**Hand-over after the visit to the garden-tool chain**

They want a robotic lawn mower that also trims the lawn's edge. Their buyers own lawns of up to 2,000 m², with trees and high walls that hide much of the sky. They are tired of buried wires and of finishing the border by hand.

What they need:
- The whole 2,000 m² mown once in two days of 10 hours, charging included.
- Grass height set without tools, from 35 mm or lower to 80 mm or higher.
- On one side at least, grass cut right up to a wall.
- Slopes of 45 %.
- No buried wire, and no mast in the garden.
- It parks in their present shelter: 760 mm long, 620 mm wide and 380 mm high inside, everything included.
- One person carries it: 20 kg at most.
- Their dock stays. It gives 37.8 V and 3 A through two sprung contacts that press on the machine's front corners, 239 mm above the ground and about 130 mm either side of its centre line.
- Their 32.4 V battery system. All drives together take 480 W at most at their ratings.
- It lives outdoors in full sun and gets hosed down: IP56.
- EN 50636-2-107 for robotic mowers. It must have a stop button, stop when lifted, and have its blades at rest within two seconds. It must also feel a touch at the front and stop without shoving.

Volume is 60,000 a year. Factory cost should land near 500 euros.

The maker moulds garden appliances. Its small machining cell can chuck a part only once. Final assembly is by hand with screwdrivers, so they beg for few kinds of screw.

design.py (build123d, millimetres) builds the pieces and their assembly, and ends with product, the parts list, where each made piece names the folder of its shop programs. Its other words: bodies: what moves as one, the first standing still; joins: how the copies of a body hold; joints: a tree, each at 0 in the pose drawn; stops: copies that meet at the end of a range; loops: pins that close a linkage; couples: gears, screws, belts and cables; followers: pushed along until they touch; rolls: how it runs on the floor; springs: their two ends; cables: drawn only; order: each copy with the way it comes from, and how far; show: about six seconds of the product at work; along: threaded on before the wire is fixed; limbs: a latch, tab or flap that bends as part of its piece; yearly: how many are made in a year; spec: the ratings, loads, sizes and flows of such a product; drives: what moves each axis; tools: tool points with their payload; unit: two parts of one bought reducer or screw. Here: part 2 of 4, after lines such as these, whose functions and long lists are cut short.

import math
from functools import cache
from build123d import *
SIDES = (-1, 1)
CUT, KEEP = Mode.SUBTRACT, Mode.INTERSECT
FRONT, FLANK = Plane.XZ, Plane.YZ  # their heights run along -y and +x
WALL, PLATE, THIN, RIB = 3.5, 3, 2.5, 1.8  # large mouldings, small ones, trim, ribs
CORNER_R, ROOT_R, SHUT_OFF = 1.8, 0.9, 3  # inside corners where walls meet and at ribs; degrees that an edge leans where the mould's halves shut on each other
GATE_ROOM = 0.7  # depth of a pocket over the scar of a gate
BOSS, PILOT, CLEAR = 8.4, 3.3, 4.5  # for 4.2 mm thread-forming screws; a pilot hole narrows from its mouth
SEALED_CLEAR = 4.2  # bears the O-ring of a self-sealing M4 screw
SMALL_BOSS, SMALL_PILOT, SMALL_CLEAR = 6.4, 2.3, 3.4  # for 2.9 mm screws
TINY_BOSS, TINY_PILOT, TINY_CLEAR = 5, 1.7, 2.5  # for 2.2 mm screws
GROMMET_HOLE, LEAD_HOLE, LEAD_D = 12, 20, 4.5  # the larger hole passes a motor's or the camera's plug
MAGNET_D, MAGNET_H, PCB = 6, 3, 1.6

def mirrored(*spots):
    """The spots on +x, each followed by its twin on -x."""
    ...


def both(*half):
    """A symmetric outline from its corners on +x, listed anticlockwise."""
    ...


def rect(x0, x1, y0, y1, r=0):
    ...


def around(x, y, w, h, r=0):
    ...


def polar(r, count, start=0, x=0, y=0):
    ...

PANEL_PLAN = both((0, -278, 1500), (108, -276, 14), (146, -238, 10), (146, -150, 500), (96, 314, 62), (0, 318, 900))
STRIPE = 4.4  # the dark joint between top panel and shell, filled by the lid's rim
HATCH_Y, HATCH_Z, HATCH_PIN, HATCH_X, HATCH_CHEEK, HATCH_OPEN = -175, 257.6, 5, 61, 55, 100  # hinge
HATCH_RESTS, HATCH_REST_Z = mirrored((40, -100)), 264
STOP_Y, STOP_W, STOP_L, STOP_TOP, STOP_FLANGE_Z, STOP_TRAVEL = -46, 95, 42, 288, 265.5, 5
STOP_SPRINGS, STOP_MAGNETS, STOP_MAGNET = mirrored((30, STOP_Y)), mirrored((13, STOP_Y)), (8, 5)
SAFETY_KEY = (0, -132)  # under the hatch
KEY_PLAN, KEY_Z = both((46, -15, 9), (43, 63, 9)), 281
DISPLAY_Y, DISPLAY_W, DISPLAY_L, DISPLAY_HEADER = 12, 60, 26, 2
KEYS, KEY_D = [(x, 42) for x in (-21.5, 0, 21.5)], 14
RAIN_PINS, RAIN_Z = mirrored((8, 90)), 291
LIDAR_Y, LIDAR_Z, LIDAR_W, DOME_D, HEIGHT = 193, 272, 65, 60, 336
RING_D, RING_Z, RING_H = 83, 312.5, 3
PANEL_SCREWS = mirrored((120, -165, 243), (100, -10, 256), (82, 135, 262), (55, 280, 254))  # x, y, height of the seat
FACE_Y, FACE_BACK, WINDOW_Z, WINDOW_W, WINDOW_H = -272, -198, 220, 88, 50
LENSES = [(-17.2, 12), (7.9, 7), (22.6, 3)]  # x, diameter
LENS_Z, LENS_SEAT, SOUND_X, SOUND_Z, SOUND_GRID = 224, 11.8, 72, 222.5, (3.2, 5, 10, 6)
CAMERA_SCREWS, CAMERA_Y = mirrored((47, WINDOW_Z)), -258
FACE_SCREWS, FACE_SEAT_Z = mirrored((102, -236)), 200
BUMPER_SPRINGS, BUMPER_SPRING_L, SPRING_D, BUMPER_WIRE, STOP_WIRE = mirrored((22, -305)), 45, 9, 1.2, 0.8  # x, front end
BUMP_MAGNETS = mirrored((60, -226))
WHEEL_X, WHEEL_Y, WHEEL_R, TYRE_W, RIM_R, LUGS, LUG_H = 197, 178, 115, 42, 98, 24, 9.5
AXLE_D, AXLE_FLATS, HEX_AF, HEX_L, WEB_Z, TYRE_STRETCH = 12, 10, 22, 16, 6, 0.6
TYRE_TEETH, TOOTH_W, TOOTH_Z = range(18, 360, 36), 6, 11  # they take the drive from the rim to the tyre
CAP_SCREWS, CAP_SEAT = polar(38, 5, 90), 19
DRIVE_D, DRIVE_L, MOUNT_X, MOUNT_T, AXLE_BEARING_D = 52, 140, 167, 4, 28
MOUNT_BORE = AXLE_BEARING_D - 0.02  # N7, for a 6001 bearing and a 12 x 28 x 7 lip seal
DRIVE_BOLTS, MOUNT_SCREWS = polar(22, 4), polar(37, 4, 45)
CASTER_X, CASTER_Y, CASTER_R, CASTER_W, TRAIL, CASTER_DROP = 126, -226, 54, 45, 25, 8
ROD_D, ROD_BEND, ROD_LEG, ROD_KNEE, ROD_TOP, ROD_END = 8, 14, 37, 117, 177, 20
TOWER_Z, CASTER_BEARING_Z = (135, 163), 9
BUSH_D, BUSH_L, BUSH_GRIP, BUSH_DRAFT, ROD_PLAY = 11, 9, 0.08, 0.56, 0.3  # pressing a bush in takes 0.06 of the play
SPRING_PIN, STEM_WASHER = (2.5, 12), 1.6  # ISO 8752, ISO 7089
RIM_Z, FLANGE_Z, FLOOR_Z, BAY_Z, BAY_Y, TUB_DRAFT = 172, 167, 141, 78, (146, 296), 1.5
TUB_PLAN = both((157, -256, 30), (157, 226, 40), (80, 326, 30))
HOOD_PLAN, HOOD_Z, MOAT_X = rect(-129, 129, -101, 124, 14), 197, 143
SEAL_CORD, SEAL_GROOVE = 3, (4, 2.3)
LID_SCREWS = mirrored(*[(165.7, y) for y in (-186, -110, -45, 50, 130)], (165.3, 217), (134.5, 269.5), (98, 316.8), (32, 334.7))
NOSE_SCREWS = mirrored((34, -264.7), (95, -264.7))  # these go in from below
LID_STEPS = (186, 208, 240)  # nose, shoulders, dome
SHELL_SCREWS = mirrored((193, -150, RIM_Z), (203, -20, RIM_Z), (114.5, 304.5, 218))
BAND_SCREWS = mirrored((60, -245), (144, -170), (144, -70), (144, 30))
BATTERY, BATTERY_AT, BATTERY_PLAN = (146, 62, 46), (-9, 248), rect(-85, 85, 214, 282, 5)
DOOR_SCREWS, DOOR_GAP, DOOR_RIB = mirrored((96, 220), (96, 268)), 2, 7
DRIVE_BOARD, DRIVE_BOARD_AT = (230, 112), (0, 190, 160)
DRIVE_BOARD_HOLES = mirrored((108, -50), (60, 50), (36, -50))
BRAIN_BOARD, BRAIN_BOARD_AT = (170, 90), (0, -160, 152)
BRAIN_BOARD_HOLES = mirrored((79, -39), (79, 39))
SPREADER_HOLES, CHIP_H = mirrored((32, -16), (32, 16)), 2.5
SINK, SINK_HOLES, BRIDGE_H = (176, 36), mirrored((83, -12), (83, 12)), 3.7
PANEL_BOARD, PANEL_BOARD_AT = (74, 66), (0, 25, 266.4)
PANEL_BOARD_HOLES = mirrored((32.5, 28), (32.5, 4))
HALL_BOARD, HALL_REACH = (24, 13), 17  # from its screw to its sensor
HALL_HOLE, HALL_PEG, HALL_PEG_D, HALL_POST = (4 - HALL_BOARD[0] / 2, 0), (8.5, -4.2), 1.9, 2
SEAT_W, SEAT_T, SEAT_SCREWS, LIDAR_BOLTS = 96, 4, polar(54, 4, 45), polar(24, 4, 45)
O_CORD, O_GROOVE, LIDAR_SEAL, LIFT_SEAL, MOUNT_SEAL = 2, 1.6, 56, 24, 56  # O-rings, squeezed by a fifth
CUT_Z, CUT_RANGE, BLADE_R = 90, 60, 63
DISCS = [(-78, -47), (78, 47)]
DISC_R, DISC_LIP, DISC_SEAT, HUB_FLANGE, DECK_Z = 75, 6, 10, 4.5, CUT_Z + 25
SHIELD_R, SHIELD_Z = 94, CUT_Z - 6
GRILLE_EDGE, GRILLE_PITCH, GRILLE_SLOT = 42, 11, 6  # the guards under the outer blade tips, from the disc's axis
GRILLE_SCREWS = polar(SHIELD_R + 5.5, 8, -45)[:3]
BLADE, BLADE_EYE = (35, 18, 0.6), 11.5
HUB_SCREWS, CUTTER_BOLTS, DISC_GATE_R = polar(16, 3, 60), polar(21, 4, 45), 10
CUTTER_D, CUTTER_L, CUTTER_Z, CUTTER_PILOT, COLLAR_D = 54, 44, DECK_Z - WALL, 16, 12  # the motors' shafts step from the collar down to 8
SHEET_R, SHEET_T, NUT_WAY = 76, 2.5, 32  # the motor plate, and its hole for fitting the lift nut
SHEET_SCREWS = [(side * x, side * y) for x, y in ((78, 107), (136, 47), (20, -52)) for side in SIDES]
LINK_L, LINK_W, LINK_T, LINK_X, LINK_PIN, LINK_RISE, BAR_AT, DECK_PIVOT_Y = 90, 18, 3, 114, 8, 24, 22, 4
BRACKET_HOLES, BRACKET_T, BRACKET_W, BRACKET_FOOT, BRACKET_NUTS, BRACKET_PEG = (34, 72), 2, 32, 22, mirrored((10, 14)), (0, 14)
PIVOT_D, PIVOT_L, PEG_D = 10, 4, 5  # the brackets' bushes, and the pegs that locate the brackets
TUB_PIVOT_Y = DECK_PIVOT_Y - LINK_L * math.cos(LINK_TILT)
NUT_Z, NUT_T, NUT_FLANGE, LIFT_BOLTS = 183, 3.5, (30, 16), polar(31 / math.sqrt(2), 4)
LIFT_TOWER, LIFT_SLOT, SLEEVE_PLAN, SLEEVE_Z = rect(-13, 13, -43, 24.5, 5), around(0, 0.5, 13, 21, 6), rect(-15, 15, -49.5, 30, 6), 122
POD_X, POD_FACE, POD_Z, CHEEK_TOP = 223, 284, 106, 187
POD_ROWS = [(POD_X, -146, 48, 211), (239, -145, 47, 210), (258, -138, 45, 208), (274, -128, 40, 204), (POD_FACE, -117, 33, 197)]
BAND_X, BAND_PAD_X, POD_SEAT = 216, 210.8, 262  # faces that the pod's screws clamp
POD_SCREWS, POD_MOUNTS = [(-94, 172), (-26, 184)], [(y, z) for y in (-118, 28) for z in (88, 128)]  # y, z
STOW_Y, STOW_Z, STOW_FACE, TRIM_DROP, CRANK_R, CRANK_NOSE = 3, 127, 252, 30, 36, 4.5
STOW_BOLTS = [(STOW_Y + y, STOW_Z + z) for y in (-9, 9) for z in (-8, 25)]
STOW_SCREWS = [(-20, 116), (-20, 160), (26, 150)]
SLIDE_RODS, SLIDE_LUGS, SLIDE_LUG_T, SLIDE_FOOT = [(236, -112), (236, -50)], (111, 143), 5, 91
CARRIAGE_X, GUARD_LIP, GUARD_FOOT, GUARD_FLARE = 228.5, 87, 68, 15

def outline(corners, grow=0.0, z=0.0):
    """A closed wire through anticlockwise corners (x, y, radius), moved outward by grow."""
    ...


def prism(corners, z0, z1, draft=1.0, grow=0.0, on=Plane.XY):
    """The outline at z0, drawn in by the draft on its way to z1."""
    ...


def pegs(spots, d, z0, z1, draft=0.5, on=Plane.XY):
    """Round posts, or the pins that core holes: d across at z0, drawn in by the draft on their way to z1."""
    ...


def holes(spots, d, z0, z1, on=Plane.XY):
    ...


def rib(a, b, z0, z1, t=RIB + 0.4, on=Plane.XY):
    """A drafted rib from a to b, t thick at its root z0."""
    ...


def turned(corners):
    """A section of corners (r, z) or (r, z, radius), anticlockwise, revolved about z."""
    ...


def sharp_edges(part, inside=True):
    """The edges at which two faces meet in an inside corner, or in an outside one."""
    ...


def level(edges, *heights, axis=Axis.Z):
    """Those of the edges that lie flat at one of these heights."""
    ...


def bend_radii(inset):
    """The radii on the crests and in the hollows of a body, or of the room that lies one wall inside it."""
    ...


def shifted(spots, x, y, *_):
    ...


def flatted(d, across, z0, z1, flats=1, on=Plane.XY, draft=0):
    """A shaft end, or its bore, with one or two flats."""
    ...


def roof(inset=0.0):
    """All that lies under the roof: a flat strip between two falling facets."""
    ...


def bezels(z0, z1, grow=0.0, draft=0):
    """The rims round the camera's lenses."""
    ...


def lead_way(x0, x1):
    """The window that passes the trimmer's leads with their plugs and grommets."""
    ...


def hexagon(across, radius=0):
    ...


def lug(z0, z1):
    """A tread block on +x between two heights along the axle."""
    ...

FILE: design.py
@cache
def make_tyre():
    half, r = TYRE_W / 2, WHEEL_R - LUG_H
    rows = [(-half, -14.2, 0), (-12.4, -2.6, 0.5), (2.6, 12.4, 0), (14.2, half, 0.5)]
    bore = RIM_R - TYRE_STRETCH
    with BuildPart() as tyre:
        add(turned([(bore, -half), (r - 0.6, -half), (r, 0), (r - 0.6, half), (RIM_R - 6, half), (RIM_R - 6, 19), (bore, 19)]))  # the cap holds its lip on the rim
        add([Rot(0, 0, 360 / LUGS * (k + step)) * lug(z0, z1) for z0, z1, step in rows for k in range(LUGS)])
        add([Rot(0, 0, turn) * prism(around(RIM_R - 2.5, 0, 6, TOOTH_W + 0.2), 19.5, TOOTH_Z + 0.3, 1) for turn in TYRE_TEETH])
    return tyre.part


CAP_RIM = TYRE_W / 2
CAP_FACE = [(0, 22.5), (22, 22.5), (78, 27.2, 20), (83, 27, 2), (90.6, CAP_RIM), (93.6, CAP_RIM), (93.55, CAP_RIM + 1), (84, 29.6, 4), (77, 29.7, 20), (22, 25), (0, 25)]


def make_wheel_cap():
    with BuildPart() as cap:  # spokes and windows
        add(turned(CAP_FACE))
        add(pegs(CAP_SCREWS, 13.6, CAP_SEAT, 25.3, -1))
        add(pegs(CAP_SCREWS, 9, CAP_SEAT + THIN, 31, -1) + holes(CAP_SCREWS, CLEAR, CAP_SEAT, 25), mode=CUT)
        add([Rot(0, 0, 36 + 72 * k) * prism(both((6, 42, 4), (28, 68, 5), (0, 76, 60)), 20, 32, -1) for k in range(5)], mode=CUT)
    return cap.part


def make_wheel_hex():
    with BuildPart() as sleeve:
        with BuildSketch() as section:
            RegularPolygon(HEX_AF / 2, 6, major_radius=False)
            fillet(section.vertices(), CORNER_R)
        extrude(amount=HEX_L)
        add(flatted(AXLE_D + 0.1, AXLE_FLATS + 0.1, 0, HEX_L, 2), mode=CUT)
    return sleeve.part


# Gearmotor and its mount: z = 0 is the gearbox's face
AXLE_SHOULDER = WHEEL_X + WEB_Z - HEX_L - MOUNT_X
MOUNT_DEEP, MOUNT_PILOT, MOUNT_W, SPIGOT_D = (3, AXLE_SHOULDER - 1), 25.1, 66, 61


def make_drive_case():
    with BuildPart() as case:
        with BuildSketch(FRONT):
            r = DRIVE_D / 2
            Polygon((AXLE_D / 2 + 0.1, -16), (AXLE_D / 2 + 0.1, 2), (12, 2), (12.5, 1.5), (12.5, 0), (r - 0.5, 0), (r, -0.5), (r, -56), (r - 2.5, -57), (r - 2.5, -104), (r - 4, -105),
                    (r - 4, 2 - DRIVE_L), (r - 6, -DRIVE_L), (0, -DRIVE_L), (0, -16), align=None)
        revolve(axis=Axis.Z)
        add(holes(DRIVE_BOLTS, 4, 0, -9), mode=CUT)
    return case.part


def make_drive_shaft():
    end = AXLE_SHOULDER + HEX_L - 0.3
    with BuildPart() as shaft:
        add([*holes([(0, 0)], AXLE_D - 0.03, -15.9, AXLE_SHOULDER), flatted(AXLE_D - 0.03, AXLE_FLATS, AXLE_SHOULDER, end, 2)])
        add(holes([(0, 0)], 6, end, end - 16), mode=CUT)
    return shaft.part


def ring_groove(bore, z, way):
    """A cast groove for an O-ring, sunk into the face at z."""
    r, floor = (bore + O_CORD) / 2, z + way * O_GROOVE
    return turned([(r - 1.25, floor), (r + 1.25, floor), (r + 1.4, z), (r - 1.4, z)][::-way])


def motor_mount_blank(stock=0.0):
    """With stock, the bores are cast undersize and drafted."""
    with BuildPart() as mount:
        add(prism(around(0, 0, MOUNT_W, MOUNT_W, 7), 0, MOUNT_T, 3))
        add(pegs([(0, 0)], AXLE_BEARING_D + 7, MOUNT_T, MOUNT_DEEP[1], 2))
        add(pegs([(0, 0)], MOUNT_BORE - 2 * stock, MOUNT_DEEP[1], MOUNT_DEEP[0] + stock, 5 * stock) + pegs([(0, 0)], MOUNT_PILOT - 2 * stock, 0, MOUNT_DEEP[0] + stock, 10 * stock), mode=CUT)
        add(pegs(MOUNT_SCREWS, CLEAR, 0, MOUNT_T, -3) + pegs(DRIVE_BOLTS, SEALED_CLEAR, MOUNT_T, 0, -3) + [ring_groove(MOUNT_SEAL, 0, 1)], mode=CUT)
    return mount.part


def make_motor_mount():
    with BuildPart() as mount:
        add(motor_mount_blank())
        add(pegs([(0, 0)], MOUNT_BORE + 1, MOUNT_DEEP[1], MOUNT_DEEP[1] - 0.5, 45), mode=CUT)
    return mount.part


# Casters: the origin lies on the floor under the stem
ROD_PATH = [(ROD_END, TRAIL, CASTER_R), (-ROD_LEG, TRAIL, CASTER_R), (-ROD_LEG, TRAIL, ROD_KNEE), (0, 0, ROD_KNEE), (0, 0, ROD_TOP)]
# Cross pins, by place and direction: one bears the mower's weight under the tower, one the wheel's thrust
ROD_PINS = [Plane((0, 0, TOWER_Z[0] - 1 - STEM_WASHER - SPRING_PIN[0] / 2), z_dir=(1, 0, 0)), Plane((-CASTER_BEARING_Z - 7 - SPRING_PIN[0] / 2, TRAIL, CASTER_R), z_dir=(0, 1, 0))]


def make_caster_rod():
    with BuildPart() as rod:
        with BuildLine() as path:
            FilletPolyline(*ROD_PATH, radius=ROD_BEND)
        with BuildSketch(Plane(ROD_PATH[0], z_dir=(-1, 0, 0))):
            Circle(ROD_D / 2)
        sweep(path=path.line)
        chamfer(rod.faces().filter_by(GeomType.PLANE).edges(), 0.5)
        add([hole for plane in ROD_PINS for hole in holes([(0, 0)], SPRING_PIN[0], -5, 5, plane)], mode=CUT)
    return rod.part


def make_stem_bush():
    """z = 0 is the face of its flange that lies on the tower."""
    bore, r, less = (ROD_D + ROD_PLAY) / 2, BUSH_D / 2, BUSH_L * math.tan(math.radians(BUSH_DRAFT))
    with BuildPart() as bush:
        add(turned([(bore + 0.7 * less, -BUSH_L), (r - 0.4, -BUSH_L), (r - 0.9 * less, -0.9 * BUSH_L), (r, 0), (7.5, 0), (7.5, 1), (bore + 0.3, 1), (bore, 0.7), (bore, -2.2)]))  # the stem runs on a straight land
    return bush.part


CASTER_STUDS, STUD_L, CASTER_SEAT = polar(CASTER_R - 7, 4, 30), 3, 21.8  # the seat grips a 608 bearing


def make_caster_half():
    """Half a caster wheel; z = 0 is the weld."""
    r, w, seat = CASTER_R, CASTER_W / 2, CASTER_BEARING_Z
    section = [(r - 3.2, 0), (r, 0), (r - 1.1, w, 8), (42, w, 6), (11.3, seat + 7.5), (CASTER_SEAT / 2, seat + 7), (CASTER_SEAT / 2, seat), (8.5, seat), (8.5, seat - THIN), (13.6, seat - THIN), (13.8, seat + 5), (42, w - 3.2, 4), (r - 4.2, w - 3.2, 5)]
    studs = CASTER_STUDS
    with BuildPart() as half:
        add(turned(section))
        add([rib(a, b, w - 2.5, 0, 2.4) & turned([(12, 1), (r - 1.5, 1), (r - 3, w - 4), (42, w - 2), (12, seat + 6)]) - holes([(0, 0)], 25, 0, 20)[0] for a, b in zip(polar(13, 6), polar(r - 1.5, 6))])
        fillet([edge for edge in sharp_edges(half.part) if math.hypot(edge.center().X, edge.center().Y) > 20], ROOT_R)
        add(pegs(studs[::2], 3.4, 0, w - 2.6, -0.6) + pegs(studs[::2], 3, 0, -STUD_L, 2) + pegs(studs[1::2], 6.4, 0, w - 2.6, -0.6))  # two pegs and two sockets locate the halves
        add(pegs(studs[1::2], 3.2, 0, w - 4), mode=CUT)
    return half.part


# Cutting deck; heights are those of the raised deck
DECK_SWEEP = math.degrees(math.atan2(DISCS[1][1] - DISCS[0][1], DISCS[1][0] - DISCS[0][0]))
DECK_BOLTS = [(side * (LINK_X - y), DECK_PIVOT_Y + x) for side in SIDES for x, y in BRACKET_NUTS]
HOOD_BOLTS = [(x, y + TUB_PIVOT_Y - DECK_PIVOT_Y) for x, y in DECK_BOLTS]
DECK_AXIS, DECK_REACH = Rot(0, 0, DECK_SWEEP), math.hypot(*DISCS[1])
GRILLES = [Pos(x, y, SHIELD_Z) * Rot(0, 0, turn) for (x, y), turn in zip(DISCS, (180, 0))]
TOWER_TOP = NUT_Z + NUT_T + WALL


def stadium(r):
    """An outline round both discs, with x through their axes."""
    return rect(-DECK_REACH - r, DECK_REACH + r, -r, r, r - 0.5)


def bracket_pegs(y, z, way):
    """Pointed pegs that find the holes in the feet of a pair of link brackets."""
    spots = mirrored((LINK_X - BRACKET_PEG[1], y))
    return pegs(spots, PEG_D - 0.2, z, z + way * BRACKET_T) + pegs(spots, PEG_D - 0.24, z + way * BRACKET_T, z + way * (BRACKET_T + 4), 22)


@cache
def make_deck():
    """It hangs on the lift nut by the top of its tower, and is free to ride up."""
    under, middle = DECK_Z - WALL, [(0, 0)]
    with BuildPart() as deck:
        add(DECK_AXIS * prism(stadium(SHIELD_R), SHIELD_Z, DECK_Z, 2))
        add(DECK_AXIS * prism(stadium(SHIELD_R), SHIELD_Z, under, 2, -WALL), mode=CUT)
        fillet(level(deck.edges(), under), CORNER_R)
        fillet(level(deck.edges(), DECK_Z), CORNER_R + WALL)
        add([prism(LIFT_TOWER, TOWER_TOP, DECK_Z, -1), *pegs(middle, NUT_WAY + 12, DECK_Z, DECK_Z + 4, 3)])
        fillet(sharp_edges(deck.part), CORNER_R)
        chamfer(deck.faces().sort_by(Axis.Z)[-1].edges(), 1.5)
        add([DECK_AXIS * rib((-145, y), (145, y), DECK_Z, DECK_Z + 5) for y in (-64, 64)])
        add([prism(around(side * (LINK_X - 8), DECK_PIVOT_Y, 34, BRACKET_W + 6), DECK_Z, DECK_Z + 6, -1) for side in SIDES], mode=CUT)
        add(pegs(SHEET_SCREWS, BOSS + 0.2, DECK_Z, DECK_Z + 9))
        fillet([edge for edge in level(sharp_edges(deck.part), DECK_Z) if edge.length > BOSS], ROOT_R)
        add(bracket_pegs(DECK_PIVOT_Y, DECK_Z, 1))
        for at in GRILLES:
            add([at * post for post in pegs(GRILLE_SCREWS, BOSS + 0.2, 0, 13) + [rib((x * 0.92, y * 0.92), (x, y), 0, 12.5, 3) for x, y in GRILLE_SCREWS]])
            add([at * pin for pin in pegs(GRILLE_SCREWS, PILOT, 0, 11)], mode=CUT)
        add([prism(LIFT_TOWER, TOWER_TOP - WALL, under, -1, -WALL), *pegs(middle, NUT_WAY + 5, under, DECK_Z + 0.5, 3), prism(LIFT_SLOT, TOWER_TOP - WALL, TOWER_TOP, 0)], mode=CUT)
        fillet(level(sharp_edges(deck.part), TOWER_TOP - WALL), ROOT_R)
        add(pegs([HOME_MAGNET], SMALL_BOSS, TOWER_TOP - WALL, TOWER_TOP - 8))
        add(pegs([HOME_MAGNET], SMALL_PILOT, TOWER_TOP, TOWER_TOP - 8) + pegs(DISCS, CUTTER_D + 0.6, under, DECK_Z, -1), mode=CUT)
        add(holes(DECK_BOLTS, CLEAR, under, DECK_Z) + pegs(SHEET_SCREWS, PILOT, under, DECK_Z + 9), mode=CUT)
    return deck.part


def sheet_holes():
    """The motor plate's holes by diameter, with x through the discs' axes."""
    sizes = {CUTTER_PILOT + 0.2: DISCS, NUT_WAY: [(0, 0)], CLEAR: [*SHEET_SCREWS, *DECK_BOLTS, *[spot for disc in DISCS for spot in shifted(CUTTER_BOLTS, *disc)]]}
    return {d: [tuple(Vector(spot).rotate(Axis.Z, -DECK_SWEEP))[:2] for spot in spots] for d, spots in sizes.items()}


def make_motor_plate():
    """It carries both blade motors, and sheds their heat into the air that the discs stir."""
    with BuildPart() as plate:
        add(Face(outline(stadium(SHEET_R))))
        extrude(amount=SHEET_T)
        add([hole for d, spots in sheet_holes().items() for hole in holes(spots, d, 0, SHEET_T)], mode=CUT)
    return plate.part


def make_blade_guard():
    """A grille that keeps fingers and toes from a disc's outer side; z = 0 lies under the shield. Its ribs are skids."""
    r, bars = SHIELD_R + 2, [GRILLE_EDGE + (GRILLE_PITCH - GRILLE_SLOT) / 2 + k * GRILLE_PITCH for k in range(5)]
    reach = [math.sqrt((r - 3) ** 2 - (x + 1.5) ** 2) for x in bars]
    with BuildPart() as guard:
        add(pegs([(0, 0)], 2 * r, 0, -PLATE, 25))
        add(prism(rect(GRILLE_EDGE, 2 * r, -2 * r, 2 * r), 0, -PLATE, 2), mode=KEEP)
        add(pegs(GRILLE_SCREWS, 13, 0, -PLATE, 25))
        add([prism([(-y, -PLATE, 0), (8 - y, -PLATE - 3.5, 0), (y - 8, -PLATE - 3.5, 0), (y, -PLATE, 0)], -10, 2 * r, 0, on=FLANK) & rib((x, -y), (x, y), -PLATE, -PLATE - 4, 2.4) for x, y in zip(bars, reach)])
        for x, y in zip(bars, reach[1:]):
            add([prism(around(x + GRILLE_PITCH / 2, side * (y / 2 - 2), GRILLE_SLOT, y - 10, 2.9), 0, -PLATE, -1) for side in SIDES], mode=CUT)
        add(holes(GRILLE_SCREWS, CLEAR, 0, -PLATE), mode=CUT)
    return guard.part


HUB_SHOULDER, CUTTER_END = -6.5, -16.5  # on the motor's shaft, below its face


def make_cutter_case():
    r, bore, pilot = CUTTER_D / 2, COLLAR_D / 2 + 0.1, CUTTER_PILOT / 2
    with BuildPart() as case:
        add(turned([(bore, -2), (pilot, -2), (pilot, 0), (r, 0, 0.6), (r, 9), (r - 1.5, 10), (r - 1.5, CUTTER_L, 3), (0, CUTTER_L), (0, CUTTER_L - 3), (r - 3.5, CUTTER_L - 3), (r - 3.5, 11), (bore, 11)]))
        add(holes(CUTTER_BOLTS, 4, 0, 8), mode=CUT)
    return case.part


def make_cutter_rotor():
    with BuildPart() as rotor:
        add([*holes([(0, 0)], COLLAR_D, HUB_SHOULDER, CUTTER_L - 3.1), *holes([(0, 0)], CUTTER_D - 9, 13, CUTTER_L - 5), flatted(8, 7, CUTTER_END, HUB_SHOULDER)])
        add(holes([(0, 0)], 4, CUTTER_END, CUTTER_END + 12), mode=CUT)
    return rotor.part


HUB_BORE, HUB_SPAN = (8.05, 7.05), (CUTTER_Z + CUTTER_END - CUT_Z - DISC_SEAT - 0.3, CUTTER_Z + HUB_SHOULDER - CUT_Z - DISC_SEAT)


def blade_hub_blank():
    """As cast; z = 0 lies on the disc, and the pilot goes down through it. A groove round the pilot clears the scar of the disc's gate."""
    end, top = HUB_SPAN
    with BuildPart() as hub:
        add(turned([(0, end), (6.9, end), (7, 0), (7.1, GATE_ROOM), (DISC_GATE_R + 1.8, GATE_ROOM), (DISC_GATE_R + 2, 0), (21, 0), (20.8, HUB_FLANGE), (12.2, HUB_FLANGE, 0.8), (11.9, top + 2.8), (10.1, top + 2.8), (9.8, top, 0.8), (0, top)]))
        add(pegs([(0, 0)], 5.7, end, top, 2), mode=CUT)
    return hub.part


def make_blade_hub():
    with BuildPart() as hub:
        add(blade_hub_blank())
        add([flatted(*HUB_BORE, *HUB_SPAN), *holes(HUB_SCREWS, 4, 0, HUB_FLANGE)], mode=CUT)
    return hub.part


def make_blade_disc():
    """z = 0 is the cutting plane."""
    pivots = polar(BLADE_R, 3)
    with BuildPart() as disc:
        add(turned([(7.1, DISC_SEAT - WALL), (22, DISC_SEAT - WALL, 3), (52, 1, 6), (DISC_R - 3, 1, 3), (DISC_R, DISC_LIP), (DISC_R - 2.4, DISC_LIP + 1), (DISC_R - 4.4, 1 + PLATE, 1.5), (52.4, 1 + PLATE, 6), (22.4, DISC_SEAT, 5), (7.1, DISC_SEAT)]))
        add(pegs(pivots, 10.4, 1 + PLATE, 9.5))
        add(holes(pivots, 5, 1, 9.5) + holes(HUB_SCREWS, CLEAR, DISC_SEAT - WALL, DISC_SEAT), mode=CUT)
    return disc.part


BLADE_ANGLE, BLADE_HOLE, BLADE_SOCKET = 18, 6.2, (3, 2)


def make_blade():
    length, width, t = BLADE
    with BuildPart() as blade:
        with BuildSketch():
            with Locations((length / 2 - BLADE_EYE, 0)):
                RectangleRounded(length, width, 0.5)
            Circle(BLADE_HOLE / 2, mode=CUT)
        extrude(amount=t)
        run = t / math.tan(math.radians(BLADE_ANGLE))
        with BuildSketch(FLANK):
            for side in SIDES:
                Polygon(*[(side * width / 2, 0.05), (side * width / 2, t + 0.05), (side * (width / 2 - run), t + 0.05)][::side], align=None)
        extrude(amount=length, both=True, mode=CUT)
    return blade.part


BLADE_SCREW = [(0, -7), (1.6, -7), (2, -6.6), (2, -1.2), (1.55, -1.2), (1.55, 0), (3, 0), (3, 1.2), (5, 1.2), (5, 2.6), (4, 3.8), (0, 3.8)]  # M4 with a relief; z = 0 is its shoulder


def make_blade_screw():
    with BuildPart() as screw:
        with BuildSketch(FRONT):
            Polygon(*BLADE_SCREW, align=None)
        revolve(axis=Axis.Z)
        with BuildSketch(Plane.XY.offset(BLADE_SCREW[-1][1])):
            RegularPolygon(BLADE_SOCKET[0] / 2, 6, major_radius=False)
        extrude(amount=-BLADE_SOCKET[1], mode=CUT)
    return screw.part


CLINCH_HOLE = 5.4


def make_link_bracket():
    """Its foot lies on z = 0 and points to +y; the web's outer face is y = 0."""
    t, top = BRACKET_T, BRACKET_HOLES[1] + 8
    with BuildPart() as bracket:
        add(Solid.extrude(FLANK * Face(outline([(0, 0, 2 * t), (BRACKET_FOOT, 0, 0), (BRACKET_FOOT, t, 0), (t, t, t), (t, top, 0), (0, top, 0)], 0, -BRACKET_W / 2)), (BRACKET_W, 0, 0)))
        add(prism(bracket_web(), -30, 1, 0, on=FRONT), mode=KEEP)
        add(holes([(0, z) for z in BRACKET_HOLES], PIVOT_D, -t, 0, FRONT) + holes(BRACKET_NUTS, CLINCH_HOLE, 0, t) + holes([BRACKET_PEG], PEG_D, 0, t), mode=CUT)
    return bracket.part


def bracket_web():
    return both((BRACKET_W / 2, -1, 0), (BRACKET_W / 2, 10, 0), (8, BRACKET_HOLES[1] + 8, 6))


LINK_PLAN, LINK_EYES, LINK_EYE = rect(-LINK_W / 2, LINK_L + LINK_W / 2, -LINK_W / 2, LINK_W / 2, LINK_W / 2 - 0.5), [(0, 0), (BAR_AT, 0), (LINK_L, 0)], LINK_PIN + 0.06
LINK_FACE = LINK_X + 1.1  # outside the bushes' flanges
BAR_L = 2 * (LINK_FACE + LINK_T + 1.9)


def make_link():
    with BuildPart() as link:
        add(Face(outline(LINK_PLAN)))
        extrude(amount=LINK_T)
        add(holes(LINK_EYES, LINK_EYE, 0, LINK_T), mode=CUT)
    return link.part


def make_link_bar():
    """Welded through both upper links, it makes the two sides of the deck rise together."""
    with BuildPart() as bar:
        Cylinder(LINK_PIN / 2, BAR_L)
    return bar.part


PIN_GRIP, PIN_GROOVE = PIVOT_L + LINK_T + 0.3, (7, 0.95)
PIN_SECTION = [(0, -2), (5.6, -2), (6, -1.6), (6, 0), (LINK_PIN / 2, 0), (LINK_PIN / 2, PIN_GRIP + 2.5), (LINK_PIN / 2 - 0.5, PIN_GRIP + 3), (0, PIN_GRIP + 3)]


def make_link_pin():
    with BuildPart() as pin:
        with BuildSketch(FRONT):
            Polygon(*PIN_SECTION, align=None)
            with Locations((PIN_GROOVE[0] / 2, PIN_GRIP)):
                Rectangle(1, PIN_GROOVE[1], align=Align.MIN, mode=CUT)
        revolve(axis=Axis.Z)
    return pin.part


# Lift stepper, NEMA 17 with a Tr8 x 2 screw: z = 0 is its face, the screw points down
LIFT_FACE = HOOD_Z + WALL
SCREW_END, STEPPER_HOLES = NUT_Z - CUT_RANGE - LIFT_FACE, polar(math.hypot(*LIFT_BOLTS[0]), 4, 45)


def make_lift_stator():
    with BuildPart() as motor:
        Box(42.3, 42.3, 34, align=(Align.CENTER, Align.CENTER, Align.MIN))
        chamfer(motor.edges().filter_by(Axis.Z), 4.5)
        add(holes([(0, 0)], 22, 0, -2))
        add(holes([(0, 0)], 8.2, -2, 30) + holes(STEPPER_HOLES, 3, 0, 5.5), mode=CUT)
    return motor.part


def make_lift_screw():
    with BuildPart() as screw:
        add(holes([(0, 0)], 8, 29.9, SCREW_END))
        add(holes([(0, 0)], 3, SCREW_END, SCREW_END + 9), mode=CUT)  # for the washer that is the lower stop
    return screw.part


def make_lift_nut():
    """Its flats slide in the deck's tower, which keeps it from turning."""
    with BuildPart() as nut:
        add([flatted(*NUT_FLANGE, 0, NUT_T, 2), *holes([(0, 0)], 10.2, NUT_T, LIFT_FACE - 2 - NUT_Z)])
        add(holes([(0, 0)], 8, 0, 20), mode=CUT)
    return nut.part


# Chassis and what it carries
POCKET_Z = BAY_Z + BATTERY[2] + 4.6
BAY_SOCKET, BAY_THREAD, BAY_SOCKET_H, BAY_PLUG = (0, 258), 20, 16, (15, 13.5)  # the pack plugs itself into the roof of its bay
TUB_GROMMETS = [(-45, 66, HOOD_Z + WALL), (45, -28, HOOD_Z + WALL), (118, -152, FLOOR_Z + WALL), (118, -122, FLOOR_Z + WALL)]  # blade motors, trimmer motor, stow motor
CAMERA_GROMMET = (0, -228, LID_STEPS[0])
LID_GROMMETS = [(x, *CAMERA_GROMMET[1:]) for x in (-30, 76, -76)] + [(0, RAIN_PINS[0][1], LID_STEPS[2])]  # speaker, charging strips, rain pins
VENT, HOME_MAGNET, ANTENNA = (-110, -130), (0, -35), (-96, -120, LID_STEPS[2] - WALL)
CONSOLE_STEP, CONSOLE_Z = STOP_FLANGE_Z - STOP_TRAVEL, KEY_Z - 2.3
# Hall boards: the place of the screw, the height of the seat, and the way from there to the sensor
BUMP_HALLS = [(x - math.copysign(HALL_REACH, x), y, FLOOR_Z + WALL + HALL_POST, 0 if x > 0 else 180) for x, y in BUMP_MAGNETS]
LIFT_HALLS = [(side * (CASTER_X - 13 - HALL_REACH), CASTER_Y, TOWER_Z[1] + 1, 0 if side > 0 else 180) for side in (1, -1)]
TUB_HALLS = [*BUMP_HALLS, *LIFT_HALLS, (-HALL_REACH, HOME_MAGNET[1], HOOD_Z + WALL + HALL_POST, 0)]
STOP_HALLS = [(x + math.copysign(HALL_REACH, x), y, CONSOLE_STEP - WALL - HALL_POST, 180 if x > 0 else 0) for x, y in STOP_MAGNETS]


def hall_places():
    """The origin of each lies at its screw, on the board's underside."""
    return [*[Pos(x, y, z) * Rot(0, 0, turn) for x, y, z, turn in TUB_HALLS], *[Pos(x, y, z) * Rot(0, 0, turn) * Rot(180, 0, 0) for x, y, z, turn in STOP_HALLS]]


def hall_seat(at, down):
    """The boss for a Hall board's screw, and the post with a peg that clocks the board; both reach so far down from it."""
    peg = shifted([HALL_PEG], -HALL_HOLE[0], 0)
    return [at * post for post in pegs([(0, 0)], TINY_BOSS, 0, -down, -0.6) + pegs(peg, 3.6, 0, -down, -0.6) + pegs(peg, HALL_PEG_D, 0, PCB, 1)]


def floor_under(x, y):
    """Height of the tub's floor, inside."""
    if HOOD_PLAN[0][1] < y < HOOD_PLAN[2][1] and abs(x) < HOOD_PLAN[1][0]:
        return HOOD_Z + WALL
    return POCKET_Z + WALL if y > BATTERY_PLAN[0][1] else FLOOR_Z + WALL


def tub_body(inset=0.0):
    with BuildPart() as body:
        add(prism(TUB_PLAN, RIM_Z, BAY_Z + inset, TUB_DRAFT, -inset))
        add([prism(rect(-200, 200, y0, y1), FLOOR_Z + inset, 60, -TUB_DRAFT) for y0, y1 in ((-300, BAY_Y[0] + inset - 1.6), (BAY_Y[1] - inset, 400))], mode=CUT)
        crest, hollow = bend_radii(inset)
        fillet(sharp_edges(body.part), hollow)
        fillet([edge for edge in sharp_edges(body.part, inside=False) if edge.center().Z < RIM_Z - 1], crest)
    return body.part


TAIL_SLANT = math.degrees(math.atan2(TUB_PLAN[2][1] - TUB_PLAN[1][1], TUB_PLAN[1][0] - TUB_PLAN[2][0]))


def mount_plane(side):
    return Plane((side * MOUNT_X, WHEEL_Y, WHEEL_R), x_dir=(0, side, 0), z_dir=(side, 0, 0))

@cache
def make_tub():
    floor, flange = FLOOR_Z + WALL, FLANGE_Z
    casters = mirrored((CASTER_X, CASTER_Y))
    posts = [(x, y, DRIVE_BOARD_AT[2]) for x, y in shifted(DRIVE_BOARD_HOLES, *DRIVE_BOARD_AT)] + [(x, y, BRAIN_BOARD_AT[2]) for x, y in shifted(BRAIN_BOARD_HOLES, *BRAIN_BOARD_AT)]
    halls = [(at, (x, y), z, floor_under(x, y)) for at, (x, y, z, _) in zip(hall_places(), TUB_HALLS)]
    with BuildPart() as tub:
        add([tub_body(), prism(TUB_PLAN, RIM_Z, flange, 2, 5.2)])
        fillet(level(sharp_edges(tub.part), flange), CORNER_R)
        outer = [seat for side in SIDES for seat in pegs([(0, 0)], SPIGOT_D, 0, -14, -1, mount_plane(side)) + pegs(MOUNT_SCREWS, BOSS, 0, -14, -1, mount_plane(side))]  # seats of the motor mounts
        for x, y in LID_SCREWS + NOSE_SCREWS:
            wall = Vector(x, y) + Vector((0, -math.copysign(9, y)) if abs(x) < 96 else (-math.copysign(7, x), -5.6) if y > 250 else (-math.copysign(9, x), 0)) * 1.1
            outer += [*pegs([(x, y)], BOSS + 0.2, RIM_Z, RIM_Z - 12), rib((x, y), (wall.X, wall.Y), flange + 0.5, RIM_Z - 11.5)]
        add(outer)
        outriggers = []
        for x, y, z in SHELL_SCREWS[:4]:  # outriggers for the shell
            root = math.copysign(TUB_PLAN[0][0] + 4.5, x)
            outriggers += [prism(rect(*sorted((root, x + math.copysign(7, x))), y - 8, y + 8, 1), RIM_Z, RIM_Z - WALL)]
            outriggers += [rib((root - math.copysign(6, x), y + s), (x + math.copysign(5, x), y + s), RIM_Z - WALL + 0.2, RIM_Z - 16) for s in (-6.5, 6.5)]
        for x, y, z in SHELL_SCREWS[4:]:  # the tail posts stand on a web between two deep gussets
            at = Pos(x, y) * Rot(0, 0, 90 - math.copysign(TAIL_SLANT, x))
            outriggers += [*pegs([(x, y)], 16.4, RIM_Z, z, 1), at * prism(rect(-16, 9.5, -10, 10, 3), RIM_Z, flange, 1)]
            outriggers += [at * rib((-17, s), (7, s), flange + 0.5, FLOOR_Z + 5, 3) for s in (-8.2, 8.2)]
        add(outriggers)
        add(tub_body(WALL), mode=CUT)
        add([prism(HOOD_PLAN, HOOD_Z + WALL, floor - 1, -1, WALL), prism(BATTERY_PLAN, POCKET_Z + WALL, BAY_Z + 1, -1, WALL)])
        add([prism(HOOD_PLAN, HOOD_Z, FLOOR_Z - 1, -1), prism(BATTERY_PLAN, POCKET_Z, BAY_Z - 1, -1)], mode=CUT)
        fillet(level(sharp_edges(tub.part), floor, BAY_Z + WALL, HOOD_Z, POCKET_Z), CORNER_R)
        fillet(level(sharp_edges(tub.part, inside=False), FLOOR_Z, HOOD_Z + WALL, POCKET_Z + WALL), CORNER_R + WALL)
        towers = pegs(casters, 16.6, floor, TOWER_Z[1]) + pegs(casters, 16.6, FLOOR_Z, TOWER_Z[0])
        ribs = [rib(a, b, floor, TOWER_Z[1] - 8) for x, y in casters for a, b in zip(polar(6, 4, 45, x, y), polar(17, 4, 45, x, y))]
        ribs += [rib((x, -254), (x, -208), floor, floor + 5) for x in (-82, 0, 82)] + [rib((x, -208), (x, -103), floor, floor + 4) for x in (-45, 45)]
        ribs += [rib((x, BAY_Y[0] + 2.5), (x, BATTERY_PLAN[0][1] - 2), BAY_Z + WALL, BAY_Z + 9) for x in (-120, -80, -40, 0, 40, 80, 120)]
        ribs += [rib((-126, y), (126, y), LIFT_FACE, LIFT_FACE + 5) for y in (-48, 40)] + [rib((x, -96), (x, 120), LIFT_FACE, LIFT_FACE + 5) for x in (-62, 62)]
        sleeve = prism(SLEEVE_PLAN, HOOD_Z, SLEEVE_Z, 0.5, WALL) - prism(SLEEVE_PLAN, HOOD_Z, SLEEVE_Z, -0.5)  # it laps the deck's tower at every height, and shuts the lead screw in
        add([*towers, *ribs, sleeve])
        corners = sharp_edges(tub.part)
        fillet(level(corners, LIFT_FACE), ROOT_R)
        fillet(level(corners, HOOD_Z), ROOT_R / 2)
        bosses = pegs(BAND_SCREWS, BOSS + 0.3, floor, FLOOR_Z + 13.5) + pegs(DOOR_SCREWS, BOSS + 0.3, BAY_Z + WALL, BAY_Z + 13.5) + pegs(DOOR_SCREWS, BOSS, BAY_Z, BAY_Z - DOOR_GAP, 1)
        bosses += [post for x, y, z in posts for post in pegs([(x, y)], SMALL_BOSS, z, floor_under(x, y) - 0.5, -0.6)]
        for at, spot, z, under in halls:
            bosses += hall_seat(at, z - under + 0.5) + pegs([spot], TINY_BOSS, under - WALL, under - WALL - 2, 2) * (z - under == HALL_POST)
        cradle = [rib((x, BATTERY_AT[1] + s * BATTERY[1] / 2), (x, BATTERY_AT[1] + s * (BATTERY[1] / 2 + 5)), POCKET_Z, BAY_Z + 6) for x in (-60, 40) for s in SIDES]  # they cradle the battery
        cradle += [rib((BATTERY_AT[0] - BATTERY[0] / 2, BATTERY_AT[1]), (BATTERY_PLAN[0][0] - 2, BATTERY_AT[1]), POCKET_Z, BAY_Z + 6)]
        add([*bosses, *bracket_pegs(TUB_PIVOT_Y, HOOD_Z, -1), *cradle])
        seats = [prism(TUB_PLAN, RIM_Z, RIM_Z - SEAL_GROOVE[1], 0, SEAL_GROOVE[0] - 1) - prism(TUB_PLAN, RIM_Z, RIM_Z - SEAL_GROOVE[1], 0, -1)]
        seats += [pin for side in SIDES for pin in pegs([(0, 0)], DRIVE_D + 0.8, -17, 0, -1, mount_plane(side))]
        seats += [pin for z in TOWER_Z for pin in pegs(casters, BUSH_D - BUSH_GRIP, z, sum(TOWER_Z) / 2, BUSH_DRAFT)]  # the seats taper as their bushes do
        seats += holes([(0, 0)], 22.2, HOOD_Z, LIFT_FACE) + holes([(0, 0)], LIFT_SEAL + 2 * O_CORD, LIFT_FACE - O_GROOVE, LIFT_FACE)
        pilots = [pin for _, spot, z, under in halls for pin in pegs([spot], TINY_PILOT, z, min(z - 5.6, max(under, z - 16)))]
        pilots += [pin for side in SIDES for pin in pegs(MOUNT_SCREWS, PILOT, 0, -11, on=mount_plane(side))] + pegs(LID_SCREWS, PILOT, RIM_Z, RIM_Z - 12)
        pilots += pegs(BAND_SCREWS, PILOT, FLOOR_Z, FLOOR_Z + 11) + pegs(DOOR_SCREWS, PILOT, BAY_Z - DOOR_GAP, BAY_Z + 11)
        pilots += [pin for x, y, z in posts for pin in pegs([(x, y)], SMALL_PILOT, z, max(floor_under(x, y) - 1.3, z - 16))]
        ways = [pin for x, y, z in SHELL_SCREWS for pin in holes([(x, y)], CLEAR, z - WALL, z)] + [pin for x, y, z in SHELL_SCREWS[4:] for pin in pegs([(x, y)], 11.4, flange, z - WALL, 1)]
        ways += [pin for x, y, z in TUB_GROMMETS for pin in holes([(x, y)], LEAD_HOLE, z - WALL, z)] + holes([VENT], GROMMET_HOLE, FLOOR_Z, floor)
        ways += holes(NOSE_SCREWS, CLEAR, RIM_Z, RIM_Z - 12) + holes([BAY_SOCKET], BAY_THREAD + 0.3, POCKET_Z, POCKET_Z + WALL)
        ways += holes(LIFT_BOLTS, SMALL_CLEAR, HOOD_Z, LIFT_FACE) + holes(HOOD_BOLTS, SEALED_CLEAR, HOOD_Z, LIFT_FACE)
        add(seats + pilots + ways, mode=CUT)
    return tub.part


def make_main_seal():
    with BuildPart() as seal:
        path = outline(TUB_PLAN, SEAL_GROOVE[0] / 2 - 1)
        with BuildSketch(Plane(path @ 0, z_dir=path % 0)):
            Circle(SEAL_CORD / 2)
        sweep(path=path)
    return seal.part


DOME_PLAN = both((146, FACE_BACK + 5, 3), *PANEL_PLAN[3:6])


def lid_body(inset=0.0):
    nose, shoulder, dome = (z - inset for z in LID_STEPS)
    base, foot, (crest, hollow) = -1.2 - inset, RIM_Z - bool(inset), bend_radii(inset)
    step, console, seat = (z - inset for z in (CONSOLE_STEP, CONSOLE_Z, LIDAR_Z - SEAT_T))
    with BuildPart() as body:
        add(prism(TUB_PLAN, foot, shoulder, 2, base))
        add(prism(rect(-200, 200, -300, -170 + inset), nose, 260, -2), mode=CUT)
        fillet(sharp_edges(body.part), hollow)
        fillet([edge for edge in sharp_edges(body.part, inside=False) if edge.center().Z > foot + 1], crest)
        add(prism(DOME_PLAN, dome, foot, -0.6, STRIPE - 0.5 - inset) & prism(TUB_PLAN, foot, dome, 2, base))
        fillet(sharp_edges(body.part), hollow)
        if inset:  # outside, the stripe carries the dome's wall on
            fillet(level(body.edges(), dome), crest)
        add(prism(rect(-53, 53, STOP_Y - 27, 20, 9), step, dome - 1, -1.5, -inset))
        fillet(level(body.edges(), step), crest)
        add(prism(KEY_PLAN, console, dome - 1, -1, -0.3 - inset))
        add(prism(around(0, LIDAR_Y, SEAT_W - 2, SEAT_W - 2, 6), seat, dome - 1, -1.5, -inset))
        fillet(level(body.edges(), console, seat), crest)
        fillet(sharp_edges(body.part), hollow)
        add([post for x, y, z in PANEL_SCREWS for post in pegs([(x, y)], 16 - 2 * inset, z - inset, dome - 1, -1.5)])
    return body.part


@cache
def make_lid():
    dome, seat = LID_STEPS[2], LIDAR_Z - SEAT_T
    board = shifted(PANEL_BOARD_HOLES, *PANEL_BOARD_AT)
    with BuildPart() as stripe:  # the rim that shows between top panel and shell
        add(prism(PANEL_PLAN, dome, 290, 0.6, STRIPE - 0.5))
        add([prism(PANEL_PLAN, dome, 290, -0.6, 0.7), prism(rect(-200, 200, -320, FACE_BACK + 9), dome - 1, 291, -1)], mode=CUT)
        add(roof(0.8), mode=KEEP)
    with BuildPart() as lid:
        add([lid_body(), prism(TUB_PLAN, RIM_Z, RIM_Z + WALL, 2, 5.2), stripe.part])
        for z, radius in ((RIM_Z + WALL, CORNER_R), (dome, ROOT_R)):
            fillet([edge for edge in level(sharp_edges(lid.part), z) if edge.length > WALL], radius)
        add(pegs(LID_SCREWS, BOSS + 1.6, RIM_Z, RIM_Z + WALL, 2) + pegs(NOSE_SCREWS, BOSS + 0.2, RIM_Z, RIM_Z + 11))
        add(lid_body(WALL), mode=CUT)
        posts = pegs(FACE_SCREWS, BOSS + 0.3, LID_STEPS[0], FACE_SEAT_Z - 0.05) + pegs(HATCH_RESTS, 4, dome, HATCH_REST_Z)
        posts += pegs(shifted(SEAT_SCREWS, 0, LIDAR_Y), 7.5, seat - WALL, seat - 13) + pegs(board, SMALL_BOSS, CONSOLE_Z - WALL, PANEL_BOARD_AT[2] + PCB)
        posts += [post for at in hall_places()[5:7] for post in hall_seat(at, HALL_POST + 0.5)] + pegs(STOP_SPRINGS, SPRING_D - 2.6, CONSOLE_STEP, CONSOLE_STEP + 1.4, 5)
        cradles = [prism(around(side * (HATCH_X - 0.2), HATCH_Y, 3.6, 11), dome, HATCH_Z + 1.3, 0.6) for side in SIDES]  # for the hatch's axles; the top panel closes them
        ribs = [rib((-30, HATCH_Y + 1.58), (30, HATCH_Y + 1.58), dome, dome + 6), rib((0, HATCH_Y + 2), (0, HATCH_Y + 12), dome, dome + 5.5)]  # the open hatch leans on these
        add(posts + cradles + ribs)
        notch = rect(HATCH_Y - HATCH_PIN / 2 - 0.15, HATCH_Y + HATCH_PIN / 2 + 0.15, HATCH_Z - HATCH_PIN / 2 - 0.05, HATCH_Z + 9, 2)
        ways = [prism(notch, side * HATCH_CHEEK, side * (HATCH_X + 5), 0, on=FLANK) for side in SIDES] + holes(LID_SCREWS, CLEAR, RIM_Z, RIM_Z + WALL)
        ways += [pin for x, y, z in PANEL_SCREWS for pin in holes([(x, y)], CLEAR, z - WALL, z)] + [pin for x, y, z in LID_GROMMETS for pin in holes([(x, y)], GROMMET_HOLE, z - WALL, z)]
        ways += holes([CAMERA_GROMMET], LEAD_HOLE, LID_STEPS[0] - WALL, LID_STEPS[0]) + holes([SAFETY_KEY], BAY_THREAD + 0.3, dome - WALL, dome)
        ways += holes([(0, LIDAR_Y)], 62, seat - WALL, seat) + holes([(0, LIDAR_Y)], 70, seat - O_GROOVE, seat)
        ways += [prism(around(0, DISPLAY_Y, DISPLAY_W + 1, DISPLAY_L + 1, 1), CONSOLE_Z - WALL, CONSOLE_Z, 0), *holes(KEYS, KEY_D + 0.6, CONSOLE_Z - WALL, CONSOLE_Z)]
        pilots = pegs(NOSE_SCREWS, PILOT, RIM_Z, RIM_Z + 11) + pegs(FACE_SCREWS, PILOT, FACE_SEAT_Z, LID_STEPS[0]) + pegs(shifted(SEAT_SCREWS, 0, LIDAR_Y), SMALL_PILOT, seat, seat - 10.5)
        pilots += pegs(board, SMALL_PILOT, PANEL_BOARD_AT[2], CONSOLE_Z - 1.5) + [pin for x, y, z, _ in STOP_HALLS for pin in pegs([(x, y)], TINY_PILOT + 0.2, z, CONSOLE_STEP)]
        add(ways + pilots, mode=CUT)
    return lid.part


DOOR_PLAN = both((102, 206, 8), (102, 280, 6), (90, 290, 6))
GASKET_PLAN, GASKET_W, GASKET_T = rect(-90, 90, 209, 287, 8), 4, 3


def make_battery_door():
    """z = 0 is its inner face."""
    with BuildPart() as door:
        add(prism(DOOR_PLAN, 0, -WALL, 2))
        add([rib((x, 219), (x, 277), 0, DOOR_GAP + 0.5) for x in (-66, -38, -9, 20, 48)] + [rib((65.3, 219), (65.3, 277), 0, 12)])
        add([rib((-88, y), (88, y), -WALL, -WALL - DOOR_RIB, 2.6) for y in (211, 236, 260, 285)])  # these keep it flat on the gasket between its screws
        add([rib((x, 211), (x, 285), -WALL, 0.5 - WALL - DOOR_RIB) for x in (-86, 0, 86)])
        add(prism(GASKET_PLAN, 0, DOOR_GAP - 0.5, 2, 1.5) - prism(GASKET_PLAN, 0, DOOR_GAP - 0.5, -2, 0.1))  # lip round the gasket
        add(holes(DOOR_SCREWS, CLEAR, 0, -WALL), mode=CUT)
    return door.part


def make_door_gasket():
    with BuildPart() as gasket:
        add(Face(outline(GASKET_PLAN), [outline(GASKET_PLAN, -GASKET_W)]))
        extrude(amount=GASKET_T)
    return gasket.part


def panel_mount(flange, length):
    """A threaded body along +z, whose flange bears on z = 0 with an O-ring in it."""
    r = BAY_THREAD / 2
    return turned([(0, -flange), (r + 3.5, -flange), (r + 3.5, 0), (r + 1.9, 0), (r + 1.9, -1.2), (r, -1.2), (r, length, 0.5), (0, length)])


def make_battery_socket():
    """z = 0 lies under the roof of the bay; a flat keys its plug."""
    with BuildPart() as socket:
        add(panel_mount(1.8, BAY_SOCKET_H))
        add([flatted(BAY_PLUG[0] + 0.2, BAY_PLUG[1] + 0.2, -1.8, 10), *pegs([(0, 0)], BAY_PLUG[0] + 2.2, -1.8, -0.8, 45)], mode=CUT)
    return socket.part


def make_socket_nut():
    with BuildPart() as nut:
        add(prism(hexagon(24), 0, 3, 0))
        add(holes([(0, 0)], BAY_THREAD, 0, 3), mode=CUT)
    return nut.part


def make_battery_plug():
    """It stands on the pack."""
    with BuildPart() as plug:
        add(flatted(*BAY_PLUG, 0, 13))
        chamfer(plug.faces().sort_by(Axis.Z)[-1].edges(), 1)
    return plug.part


KEY_SWITCH_L = 24


def make_key_switch():
    """z = 0 lies on the lid, and +z points into the chassis."""
    with BuildPart() as switch:
        add(panel_mount(4, KEY_SWITCH_L))
        add(holes([(0, 0)], 8.1, -4, 14), mode=CUT)
    return switch.part


def make_safety_key():
    with BuildPart() as key:
        add([*holes([(0, 0)], 8, -6, 13.95), prism(rect(-12, 12, -18, -5, 4), -2.5, 2.5, 0, on=FRONT)])
    return key.part


def make_battery():
    with BuildPart() as pack:
        Box(*BATTERY, align=(Align.CENTER, Align.CENTER, Align.MIN))
        fillet(pack.edges(), 3)
    return pack.part


def make_lidar_seat():
    """The lidar's heat sink; its fins stand behind the cowl's slots."""
    with BuildPart() as seat:
        add(prism(around(0, 0, SEAT_W, SEAT_W, 7), 0, SEAT_T, 3))
        add([prism(rect(x - 1.3, x + 1.3, -SEAT_W / 2 + 1, -LIDAR_W / 2 - 2.5, 1), SEAT_T, SEAT_T + 11, 2) for x in range(-30, 31, 6)])
        add(pegs(SEAT_SCREWS + LIDAR_BOLTS, SMALL_CLEAR, 0, SEAT_T, -3) + pegs([(0, 0)], 18, 0, SEAT_T, -3), mode=CUT)
        add(ring_groove(LIDAR_SEAL, SEAT_T, -1), mode=CUT)
    return seat.part


DOME_FOOT = RING_Z + RING_H - LIDAR_Z


def dome(inset=0.0):
    top = HEIGHT - LIDAR_Z
    r = ((DOME_D / 2) ** 2 + (top - DOME_FOOT) ** 2) / (2 * (top - DOME_FOOT))
    return Pos(0, 0, top - r) * Solid.make_sphere(r - inset) & Solid.make_cylinder(40, 40, Plane((0, 0, DOME_FOOT)))


def make_lidar():
    with BuildPart() as lidar:
        Box(LIDAR_W, LIDAR_W, 26, align=(Align.CENTER, Align.CENTER, Align.MIN))
        fillet(lidar.edges().filter_by(Axis.Z), 9)
        add(holes([(0, 0)], DOME_D + 2, 26, DOME_FOOT))
        add(holes([(0, 0)], 44, 30, DOME_FOOT) + holes([(0, 0)], 6.1, 20, 30) + holes(LIDAR_BOLTS, 3, 0, 6), mode=CUT)
    return lidar.part


def make_lidar_dome():
    with BuildPart() as window:
        add(dome())
        add(dome(2), mode=CUT)
    return window.part


def make_lidar_rotor():
    with BuildPart() as rotor:
        add(holes([(0, 0)], 6, 20.05, 31) + holes([(0, 0)], 38, 31, 40))
        with BuildSketch(FRONT):
            Polygon((-13, 40), (13, 40), (13, 56), align=None)  # the scanning mirror
        extrude(amount=9, both=True)
    return rotor.part


def make_camera():
    """z = 0 is the face of its ears; it looks along +z."""
    with BuildPart() as camera:
        add([prism(around(0, 2, 74, 34, 4), -12, 8, 0), prism(around(0, 0, 102, 10, 4), -2, 0, 0)])
        add(bezels(8, CAMERA_Y - FACE_Y))
        add(holes([(x, 0) for x, _ in CAMERA_SCREWS], SMALL_CLEAR, -2, 0) + [p for x, d in LENSES for p in holes([(x, LENS_Z - WINDOW_Z)], d, LENS_SEAT, CAMERA_Y - FACE_Y)], mode=CUT)
    return camera.part


def make_lens(d):
    with BuildPart() as lens:
        with BuildSketch(FRONT):
            with BuildLine():
                Polyline((0, 1 + d / 8), (0, 0), (d / 2, 0), (d / 2, 1))
                TangentArc((0, 1 + d / 8), (d / 2, 1), tangent=(1, 0))
            make_face()
        revolve(axis=Axis.Z)
    return lens.part


KEY_STEM = PANEL_BOARD_AT[2] + PCB + 5.35  # just over the 5 mm tact switches


def make_keypad():
    """z = 0 lies under the console; its skirt stands on the panel board and presses the bead on its rim against the lid."""
    stem, skirt, plan = KEY_STEM - CONSOLE_Z + WALL, PANEL_BOARD_AT[2] + PCB - CONSOLE_Z + WALL, around(0, KEYS[0][1], 61, 18.4, 4)
    with BuildPart() as pad:
        add([prism(plan, 0, skirt), *pegs(KEYS, KEY_D, 0, WALL + 2.9, 2)])
        fillet(pad.faces().group_by(Axis.Z)[-1].edges(), 0.8)
        add([prism(plan, -1.2, skirt, -1, -1.8), *pegs(KEYS, KEY_D - 3, -1.2, WALL, 2)], mode=CUT)
        add(pegs(KEYS, 4.5, WALL, stem, 2))
        add(prism(plan, 0, 0.8, 15, -0.1) - prism(plan, 0, 0.8, -15, -1.6))
    return pad.part


def make_display():
    with BuildPart() as display:
        top = CONSOLE_Z - PANEL_BOARD_AT[2] - PCB - 0.3
        add([prism(around(0, 0, DISPLAY_W, DISPLAY_L, 1), top - 6, top, 0), prism(around(0, DISPLAY_HEADER - DISPLAY_Y, 10.2, 2.6), 0, top - 6, 0)])
    return display.part


def finned(size, feet, chip, fins, height):
    """A heat sink that stands on its feet over chips; z = 0 lies on the board."""
    with BuildPart() as sink:
        add([prism(around(0, 0, *size, 5), chip, chip + WALL, 3), *pegs(feet, SMALL_BOSS, chip, 0, 3)])
        add([prism(around(7.5 * (k - (fins - 1) / 2), 0, 1.6 + height / 12, size[1] - 2, 1), chip + WALL, chip + WALL + height, 2) for k in range(fins)])
        add(pegs(feet, SMALL_PILOT + 0.2, 0, chip + WALL, 1), mode=CUT)
    return sink.part


def make_heat_spreader():
    return finned((76, 46), SPREADER_HOLES, CHIP_H, 7, 15)


def make_bridge_sink():
    return finned(SINK, SINK_HOLES, BRIDGE_H, 21, 24)


def board(size, mounts, r=3, d=3.2):
    with BuildPart() as part:
        with BuildSketch():
            RectangleRounded(*size, r)
            with Locations(*mounts):
                Circle(d / 2, mode=CUT)
        extrude(amount=PCB)
    return part.part


def make_drive_board():
    supply = DRIVE_PLUGS["J1"][1:]
    with BuildPart() as part:
        add(board(DRIVE_BOARD, DRIVE_BOARD_HOLES + SINK_HOLES))
        add(holes(shifted(SUPPLY_PINS, *supply), 1.8, 0, PCB) + holes(shifted(SUPPLY_PEGS, *supply), 3, 0, PCB), mode=CUT)
    return part.part


def make_computing_board():
    return board(BRAIN_BOARD, BRAIN_BOARD_HOLES + SPREADER_HOLES)


def make_panel_board():
    return board(PANEL_BOARD, PANEL_BOARD_HOLES)


def make_hall_board():
    with BuildPart() as part:
        add(board(HALL_BOARD, [HALL_HOLE], 1.5, TINY_CLEAR))
        add(holes([HALL_PEG], HALL_PEG_D + 0.2, 0, PCB), mode=CUT)
    return part.part


POD_BACK, PLATE_X, CARRIAGE_FACE = POD_X + PLATE, STOW_FACE + PLATE, CARRIAGE_X + PLATE
FINGER_Y, FINGER_END, GUSSET_END = (-146.8, -142.4), 267, 243
KNIFE_AT, KNIFE_T, KNIFE_HOLE, KNIFE_ANGLE, KNIFE_PLAN = (237.5, 65), 0.8, 3.1, 30, rect(-5.9, 8, -4, 11.4, 0.8)  # x, z of its screw; its edge meets the line head on
KNIFE_SEAT = Plane((KNIFE_AT[0], FINGER_Y[1] - 0.04, KNIFE_AT[1]), x_dir=(1, 0, 0), z_dir=(0, 1, 0))
LEDGE_Y, LEDGE_Z, CRANK_Z = (-41.5, -26.2), STOW_Z + TRIM_DROP / 2 + CRANK_NOSE, (3, 8, 14)  # the crank's hub, arm and end, from the gearmotor's face
SLIDE_TOP = SLIDE_LUGS[1] + SLIDE_LUG_T + TRIM_DROP


@cache
def make_pod_base():
    _, front, back, top = POD_ROWS[0]
    r, gap = (top - 96) / 2, THIN + 0.4
    plate = [(front + gap, 80, 3), (back - gap, 80, 3), (back - gap, top - gap, r + 2), (front + gap, top - gap, r)]
    with BuildPart() as base:
        add(prism(plate, POD_X, POD_BACK, 2, on=FLANK))
        add(pegs(POD_MOUNTS, BOSS + 0.2, POD_X, BAND_X, on=FLANK) + pegs(POD_MOUNTS, BOSS, POD_BACK, POD_BACK + 1.5, on=FLANK))
        add(pegs(POD_SCREWS, 14.4, POD_BACK, POD_SEAT, 0.6, FLANK) + pegs(STOW_SCREWS, BOSS + 0.4, POD_BACK, STOW_FACE, 0.6, FLANK))
        for x, y in SLIDE_RODS:  # two lugs for each of the carriage's rods, between two walls
            add([prism(around(y, z + SLIDE_LUG_T / 2, 15, SLIDE_LUG_T + 0.16), POD_BACK, x + 7.5, 0.5, on=FLANK) for z in SLIDE_LUGS])
            add([rib((y + side * 6.1, SLIDE_LUGS[0] + 1), (y + side * 6.1, SLIDE_LUGS[1] + 1), POD_BACK, x + 5, on=FLANK) for side in SIDES])
            add(rib((y, SLIDE_LUGS[1] + 1), (y, SLIDE_TOP + 12), POD_BACK, POD_BACK + 3, on=FLANK))
        add(holes(SLIDE_RODS, ROD_D + ROD_PLAY, SLIDE_LUGS[0] - 1, SLIDE_LUGS[1] + SLIDE_LUG_T + 1), mode=CUT)
        add([*pegs(POD_MOUNTS, PILOT, BAND_X, POD_BACK + 1.5, on=FLANK), lead_way(POD_X, POD_BACK)], mode=CUT)
        add(pegs(POD_SCREWS, 9.6, POD_X, POD_SEAT - THIN, 0.6, FLANK) + holes(POD_SCREWS, CLEAR, POD_BACK, POD_SEAT, FLANK), mode=CUT)  # wells for the pod's screws
        add(pegs(STOW_SCREWS, PILOT, STOW_FACE, POD_BACK - 0.5, on=FLANK), mode=CUT)
    return base.part


def make_stow_plate():
    plan = [(-25, 109, 4), (20, 109, 6), (33, 152, 6), (-25, 169, 4)]
    with BuildPart() as plate:
        add(prism(plan, STOW_FACE, PLATE_X, 2, on=FLANK))
        for spots, d in (([(STOW_Y, STOW_Z)], 10.4), (STOW_BOLTS, SMALL_CLEAR), (STOW_SCREWS, CLEAR)):
            add(holes(spots, d, STOW_FACE, PLATE_X, FLANK), mode=CUT)
    return plate.part


STOW_PLANE = Plane((STOW_FACE, STOW_Y, STOW_Z), x_dir=(0, 0, -1), z_dir=(1, 0, 0))


def make_stow_case():
    """Worm gearmotor 46 x 32; z = 0 is its face, and the motor lies at -x."""
    with BuildPart() as case:
        add([prism(rect(-31.5, 14.5, -16, 16, 3), -25, 0, 0), *holes([(0, 0)], 10, 0, 0.8), *holes([(0, -12.5)], 24.4, -31.5, -62.5, FLANK)])
        add(holes([(0, 0)], 6.1, -23, 1) + holes([(STOW_Z - z, y - STOW_Y) for y, z in STOW_BOLTS], 3, 0, -5), mode=CUT)
    return case.part


def make_stow_shaft():
    hub, _, end = CRANK_Z
    with BuildPart() as shaft:
        add([*holes([(0, 0)], 6, -22.9, hub), flatted(6, 5.5, hub, end)])
        add(holes([(0, 0)], 3, end, end - 8), mode=CUT)
    return shaft.part
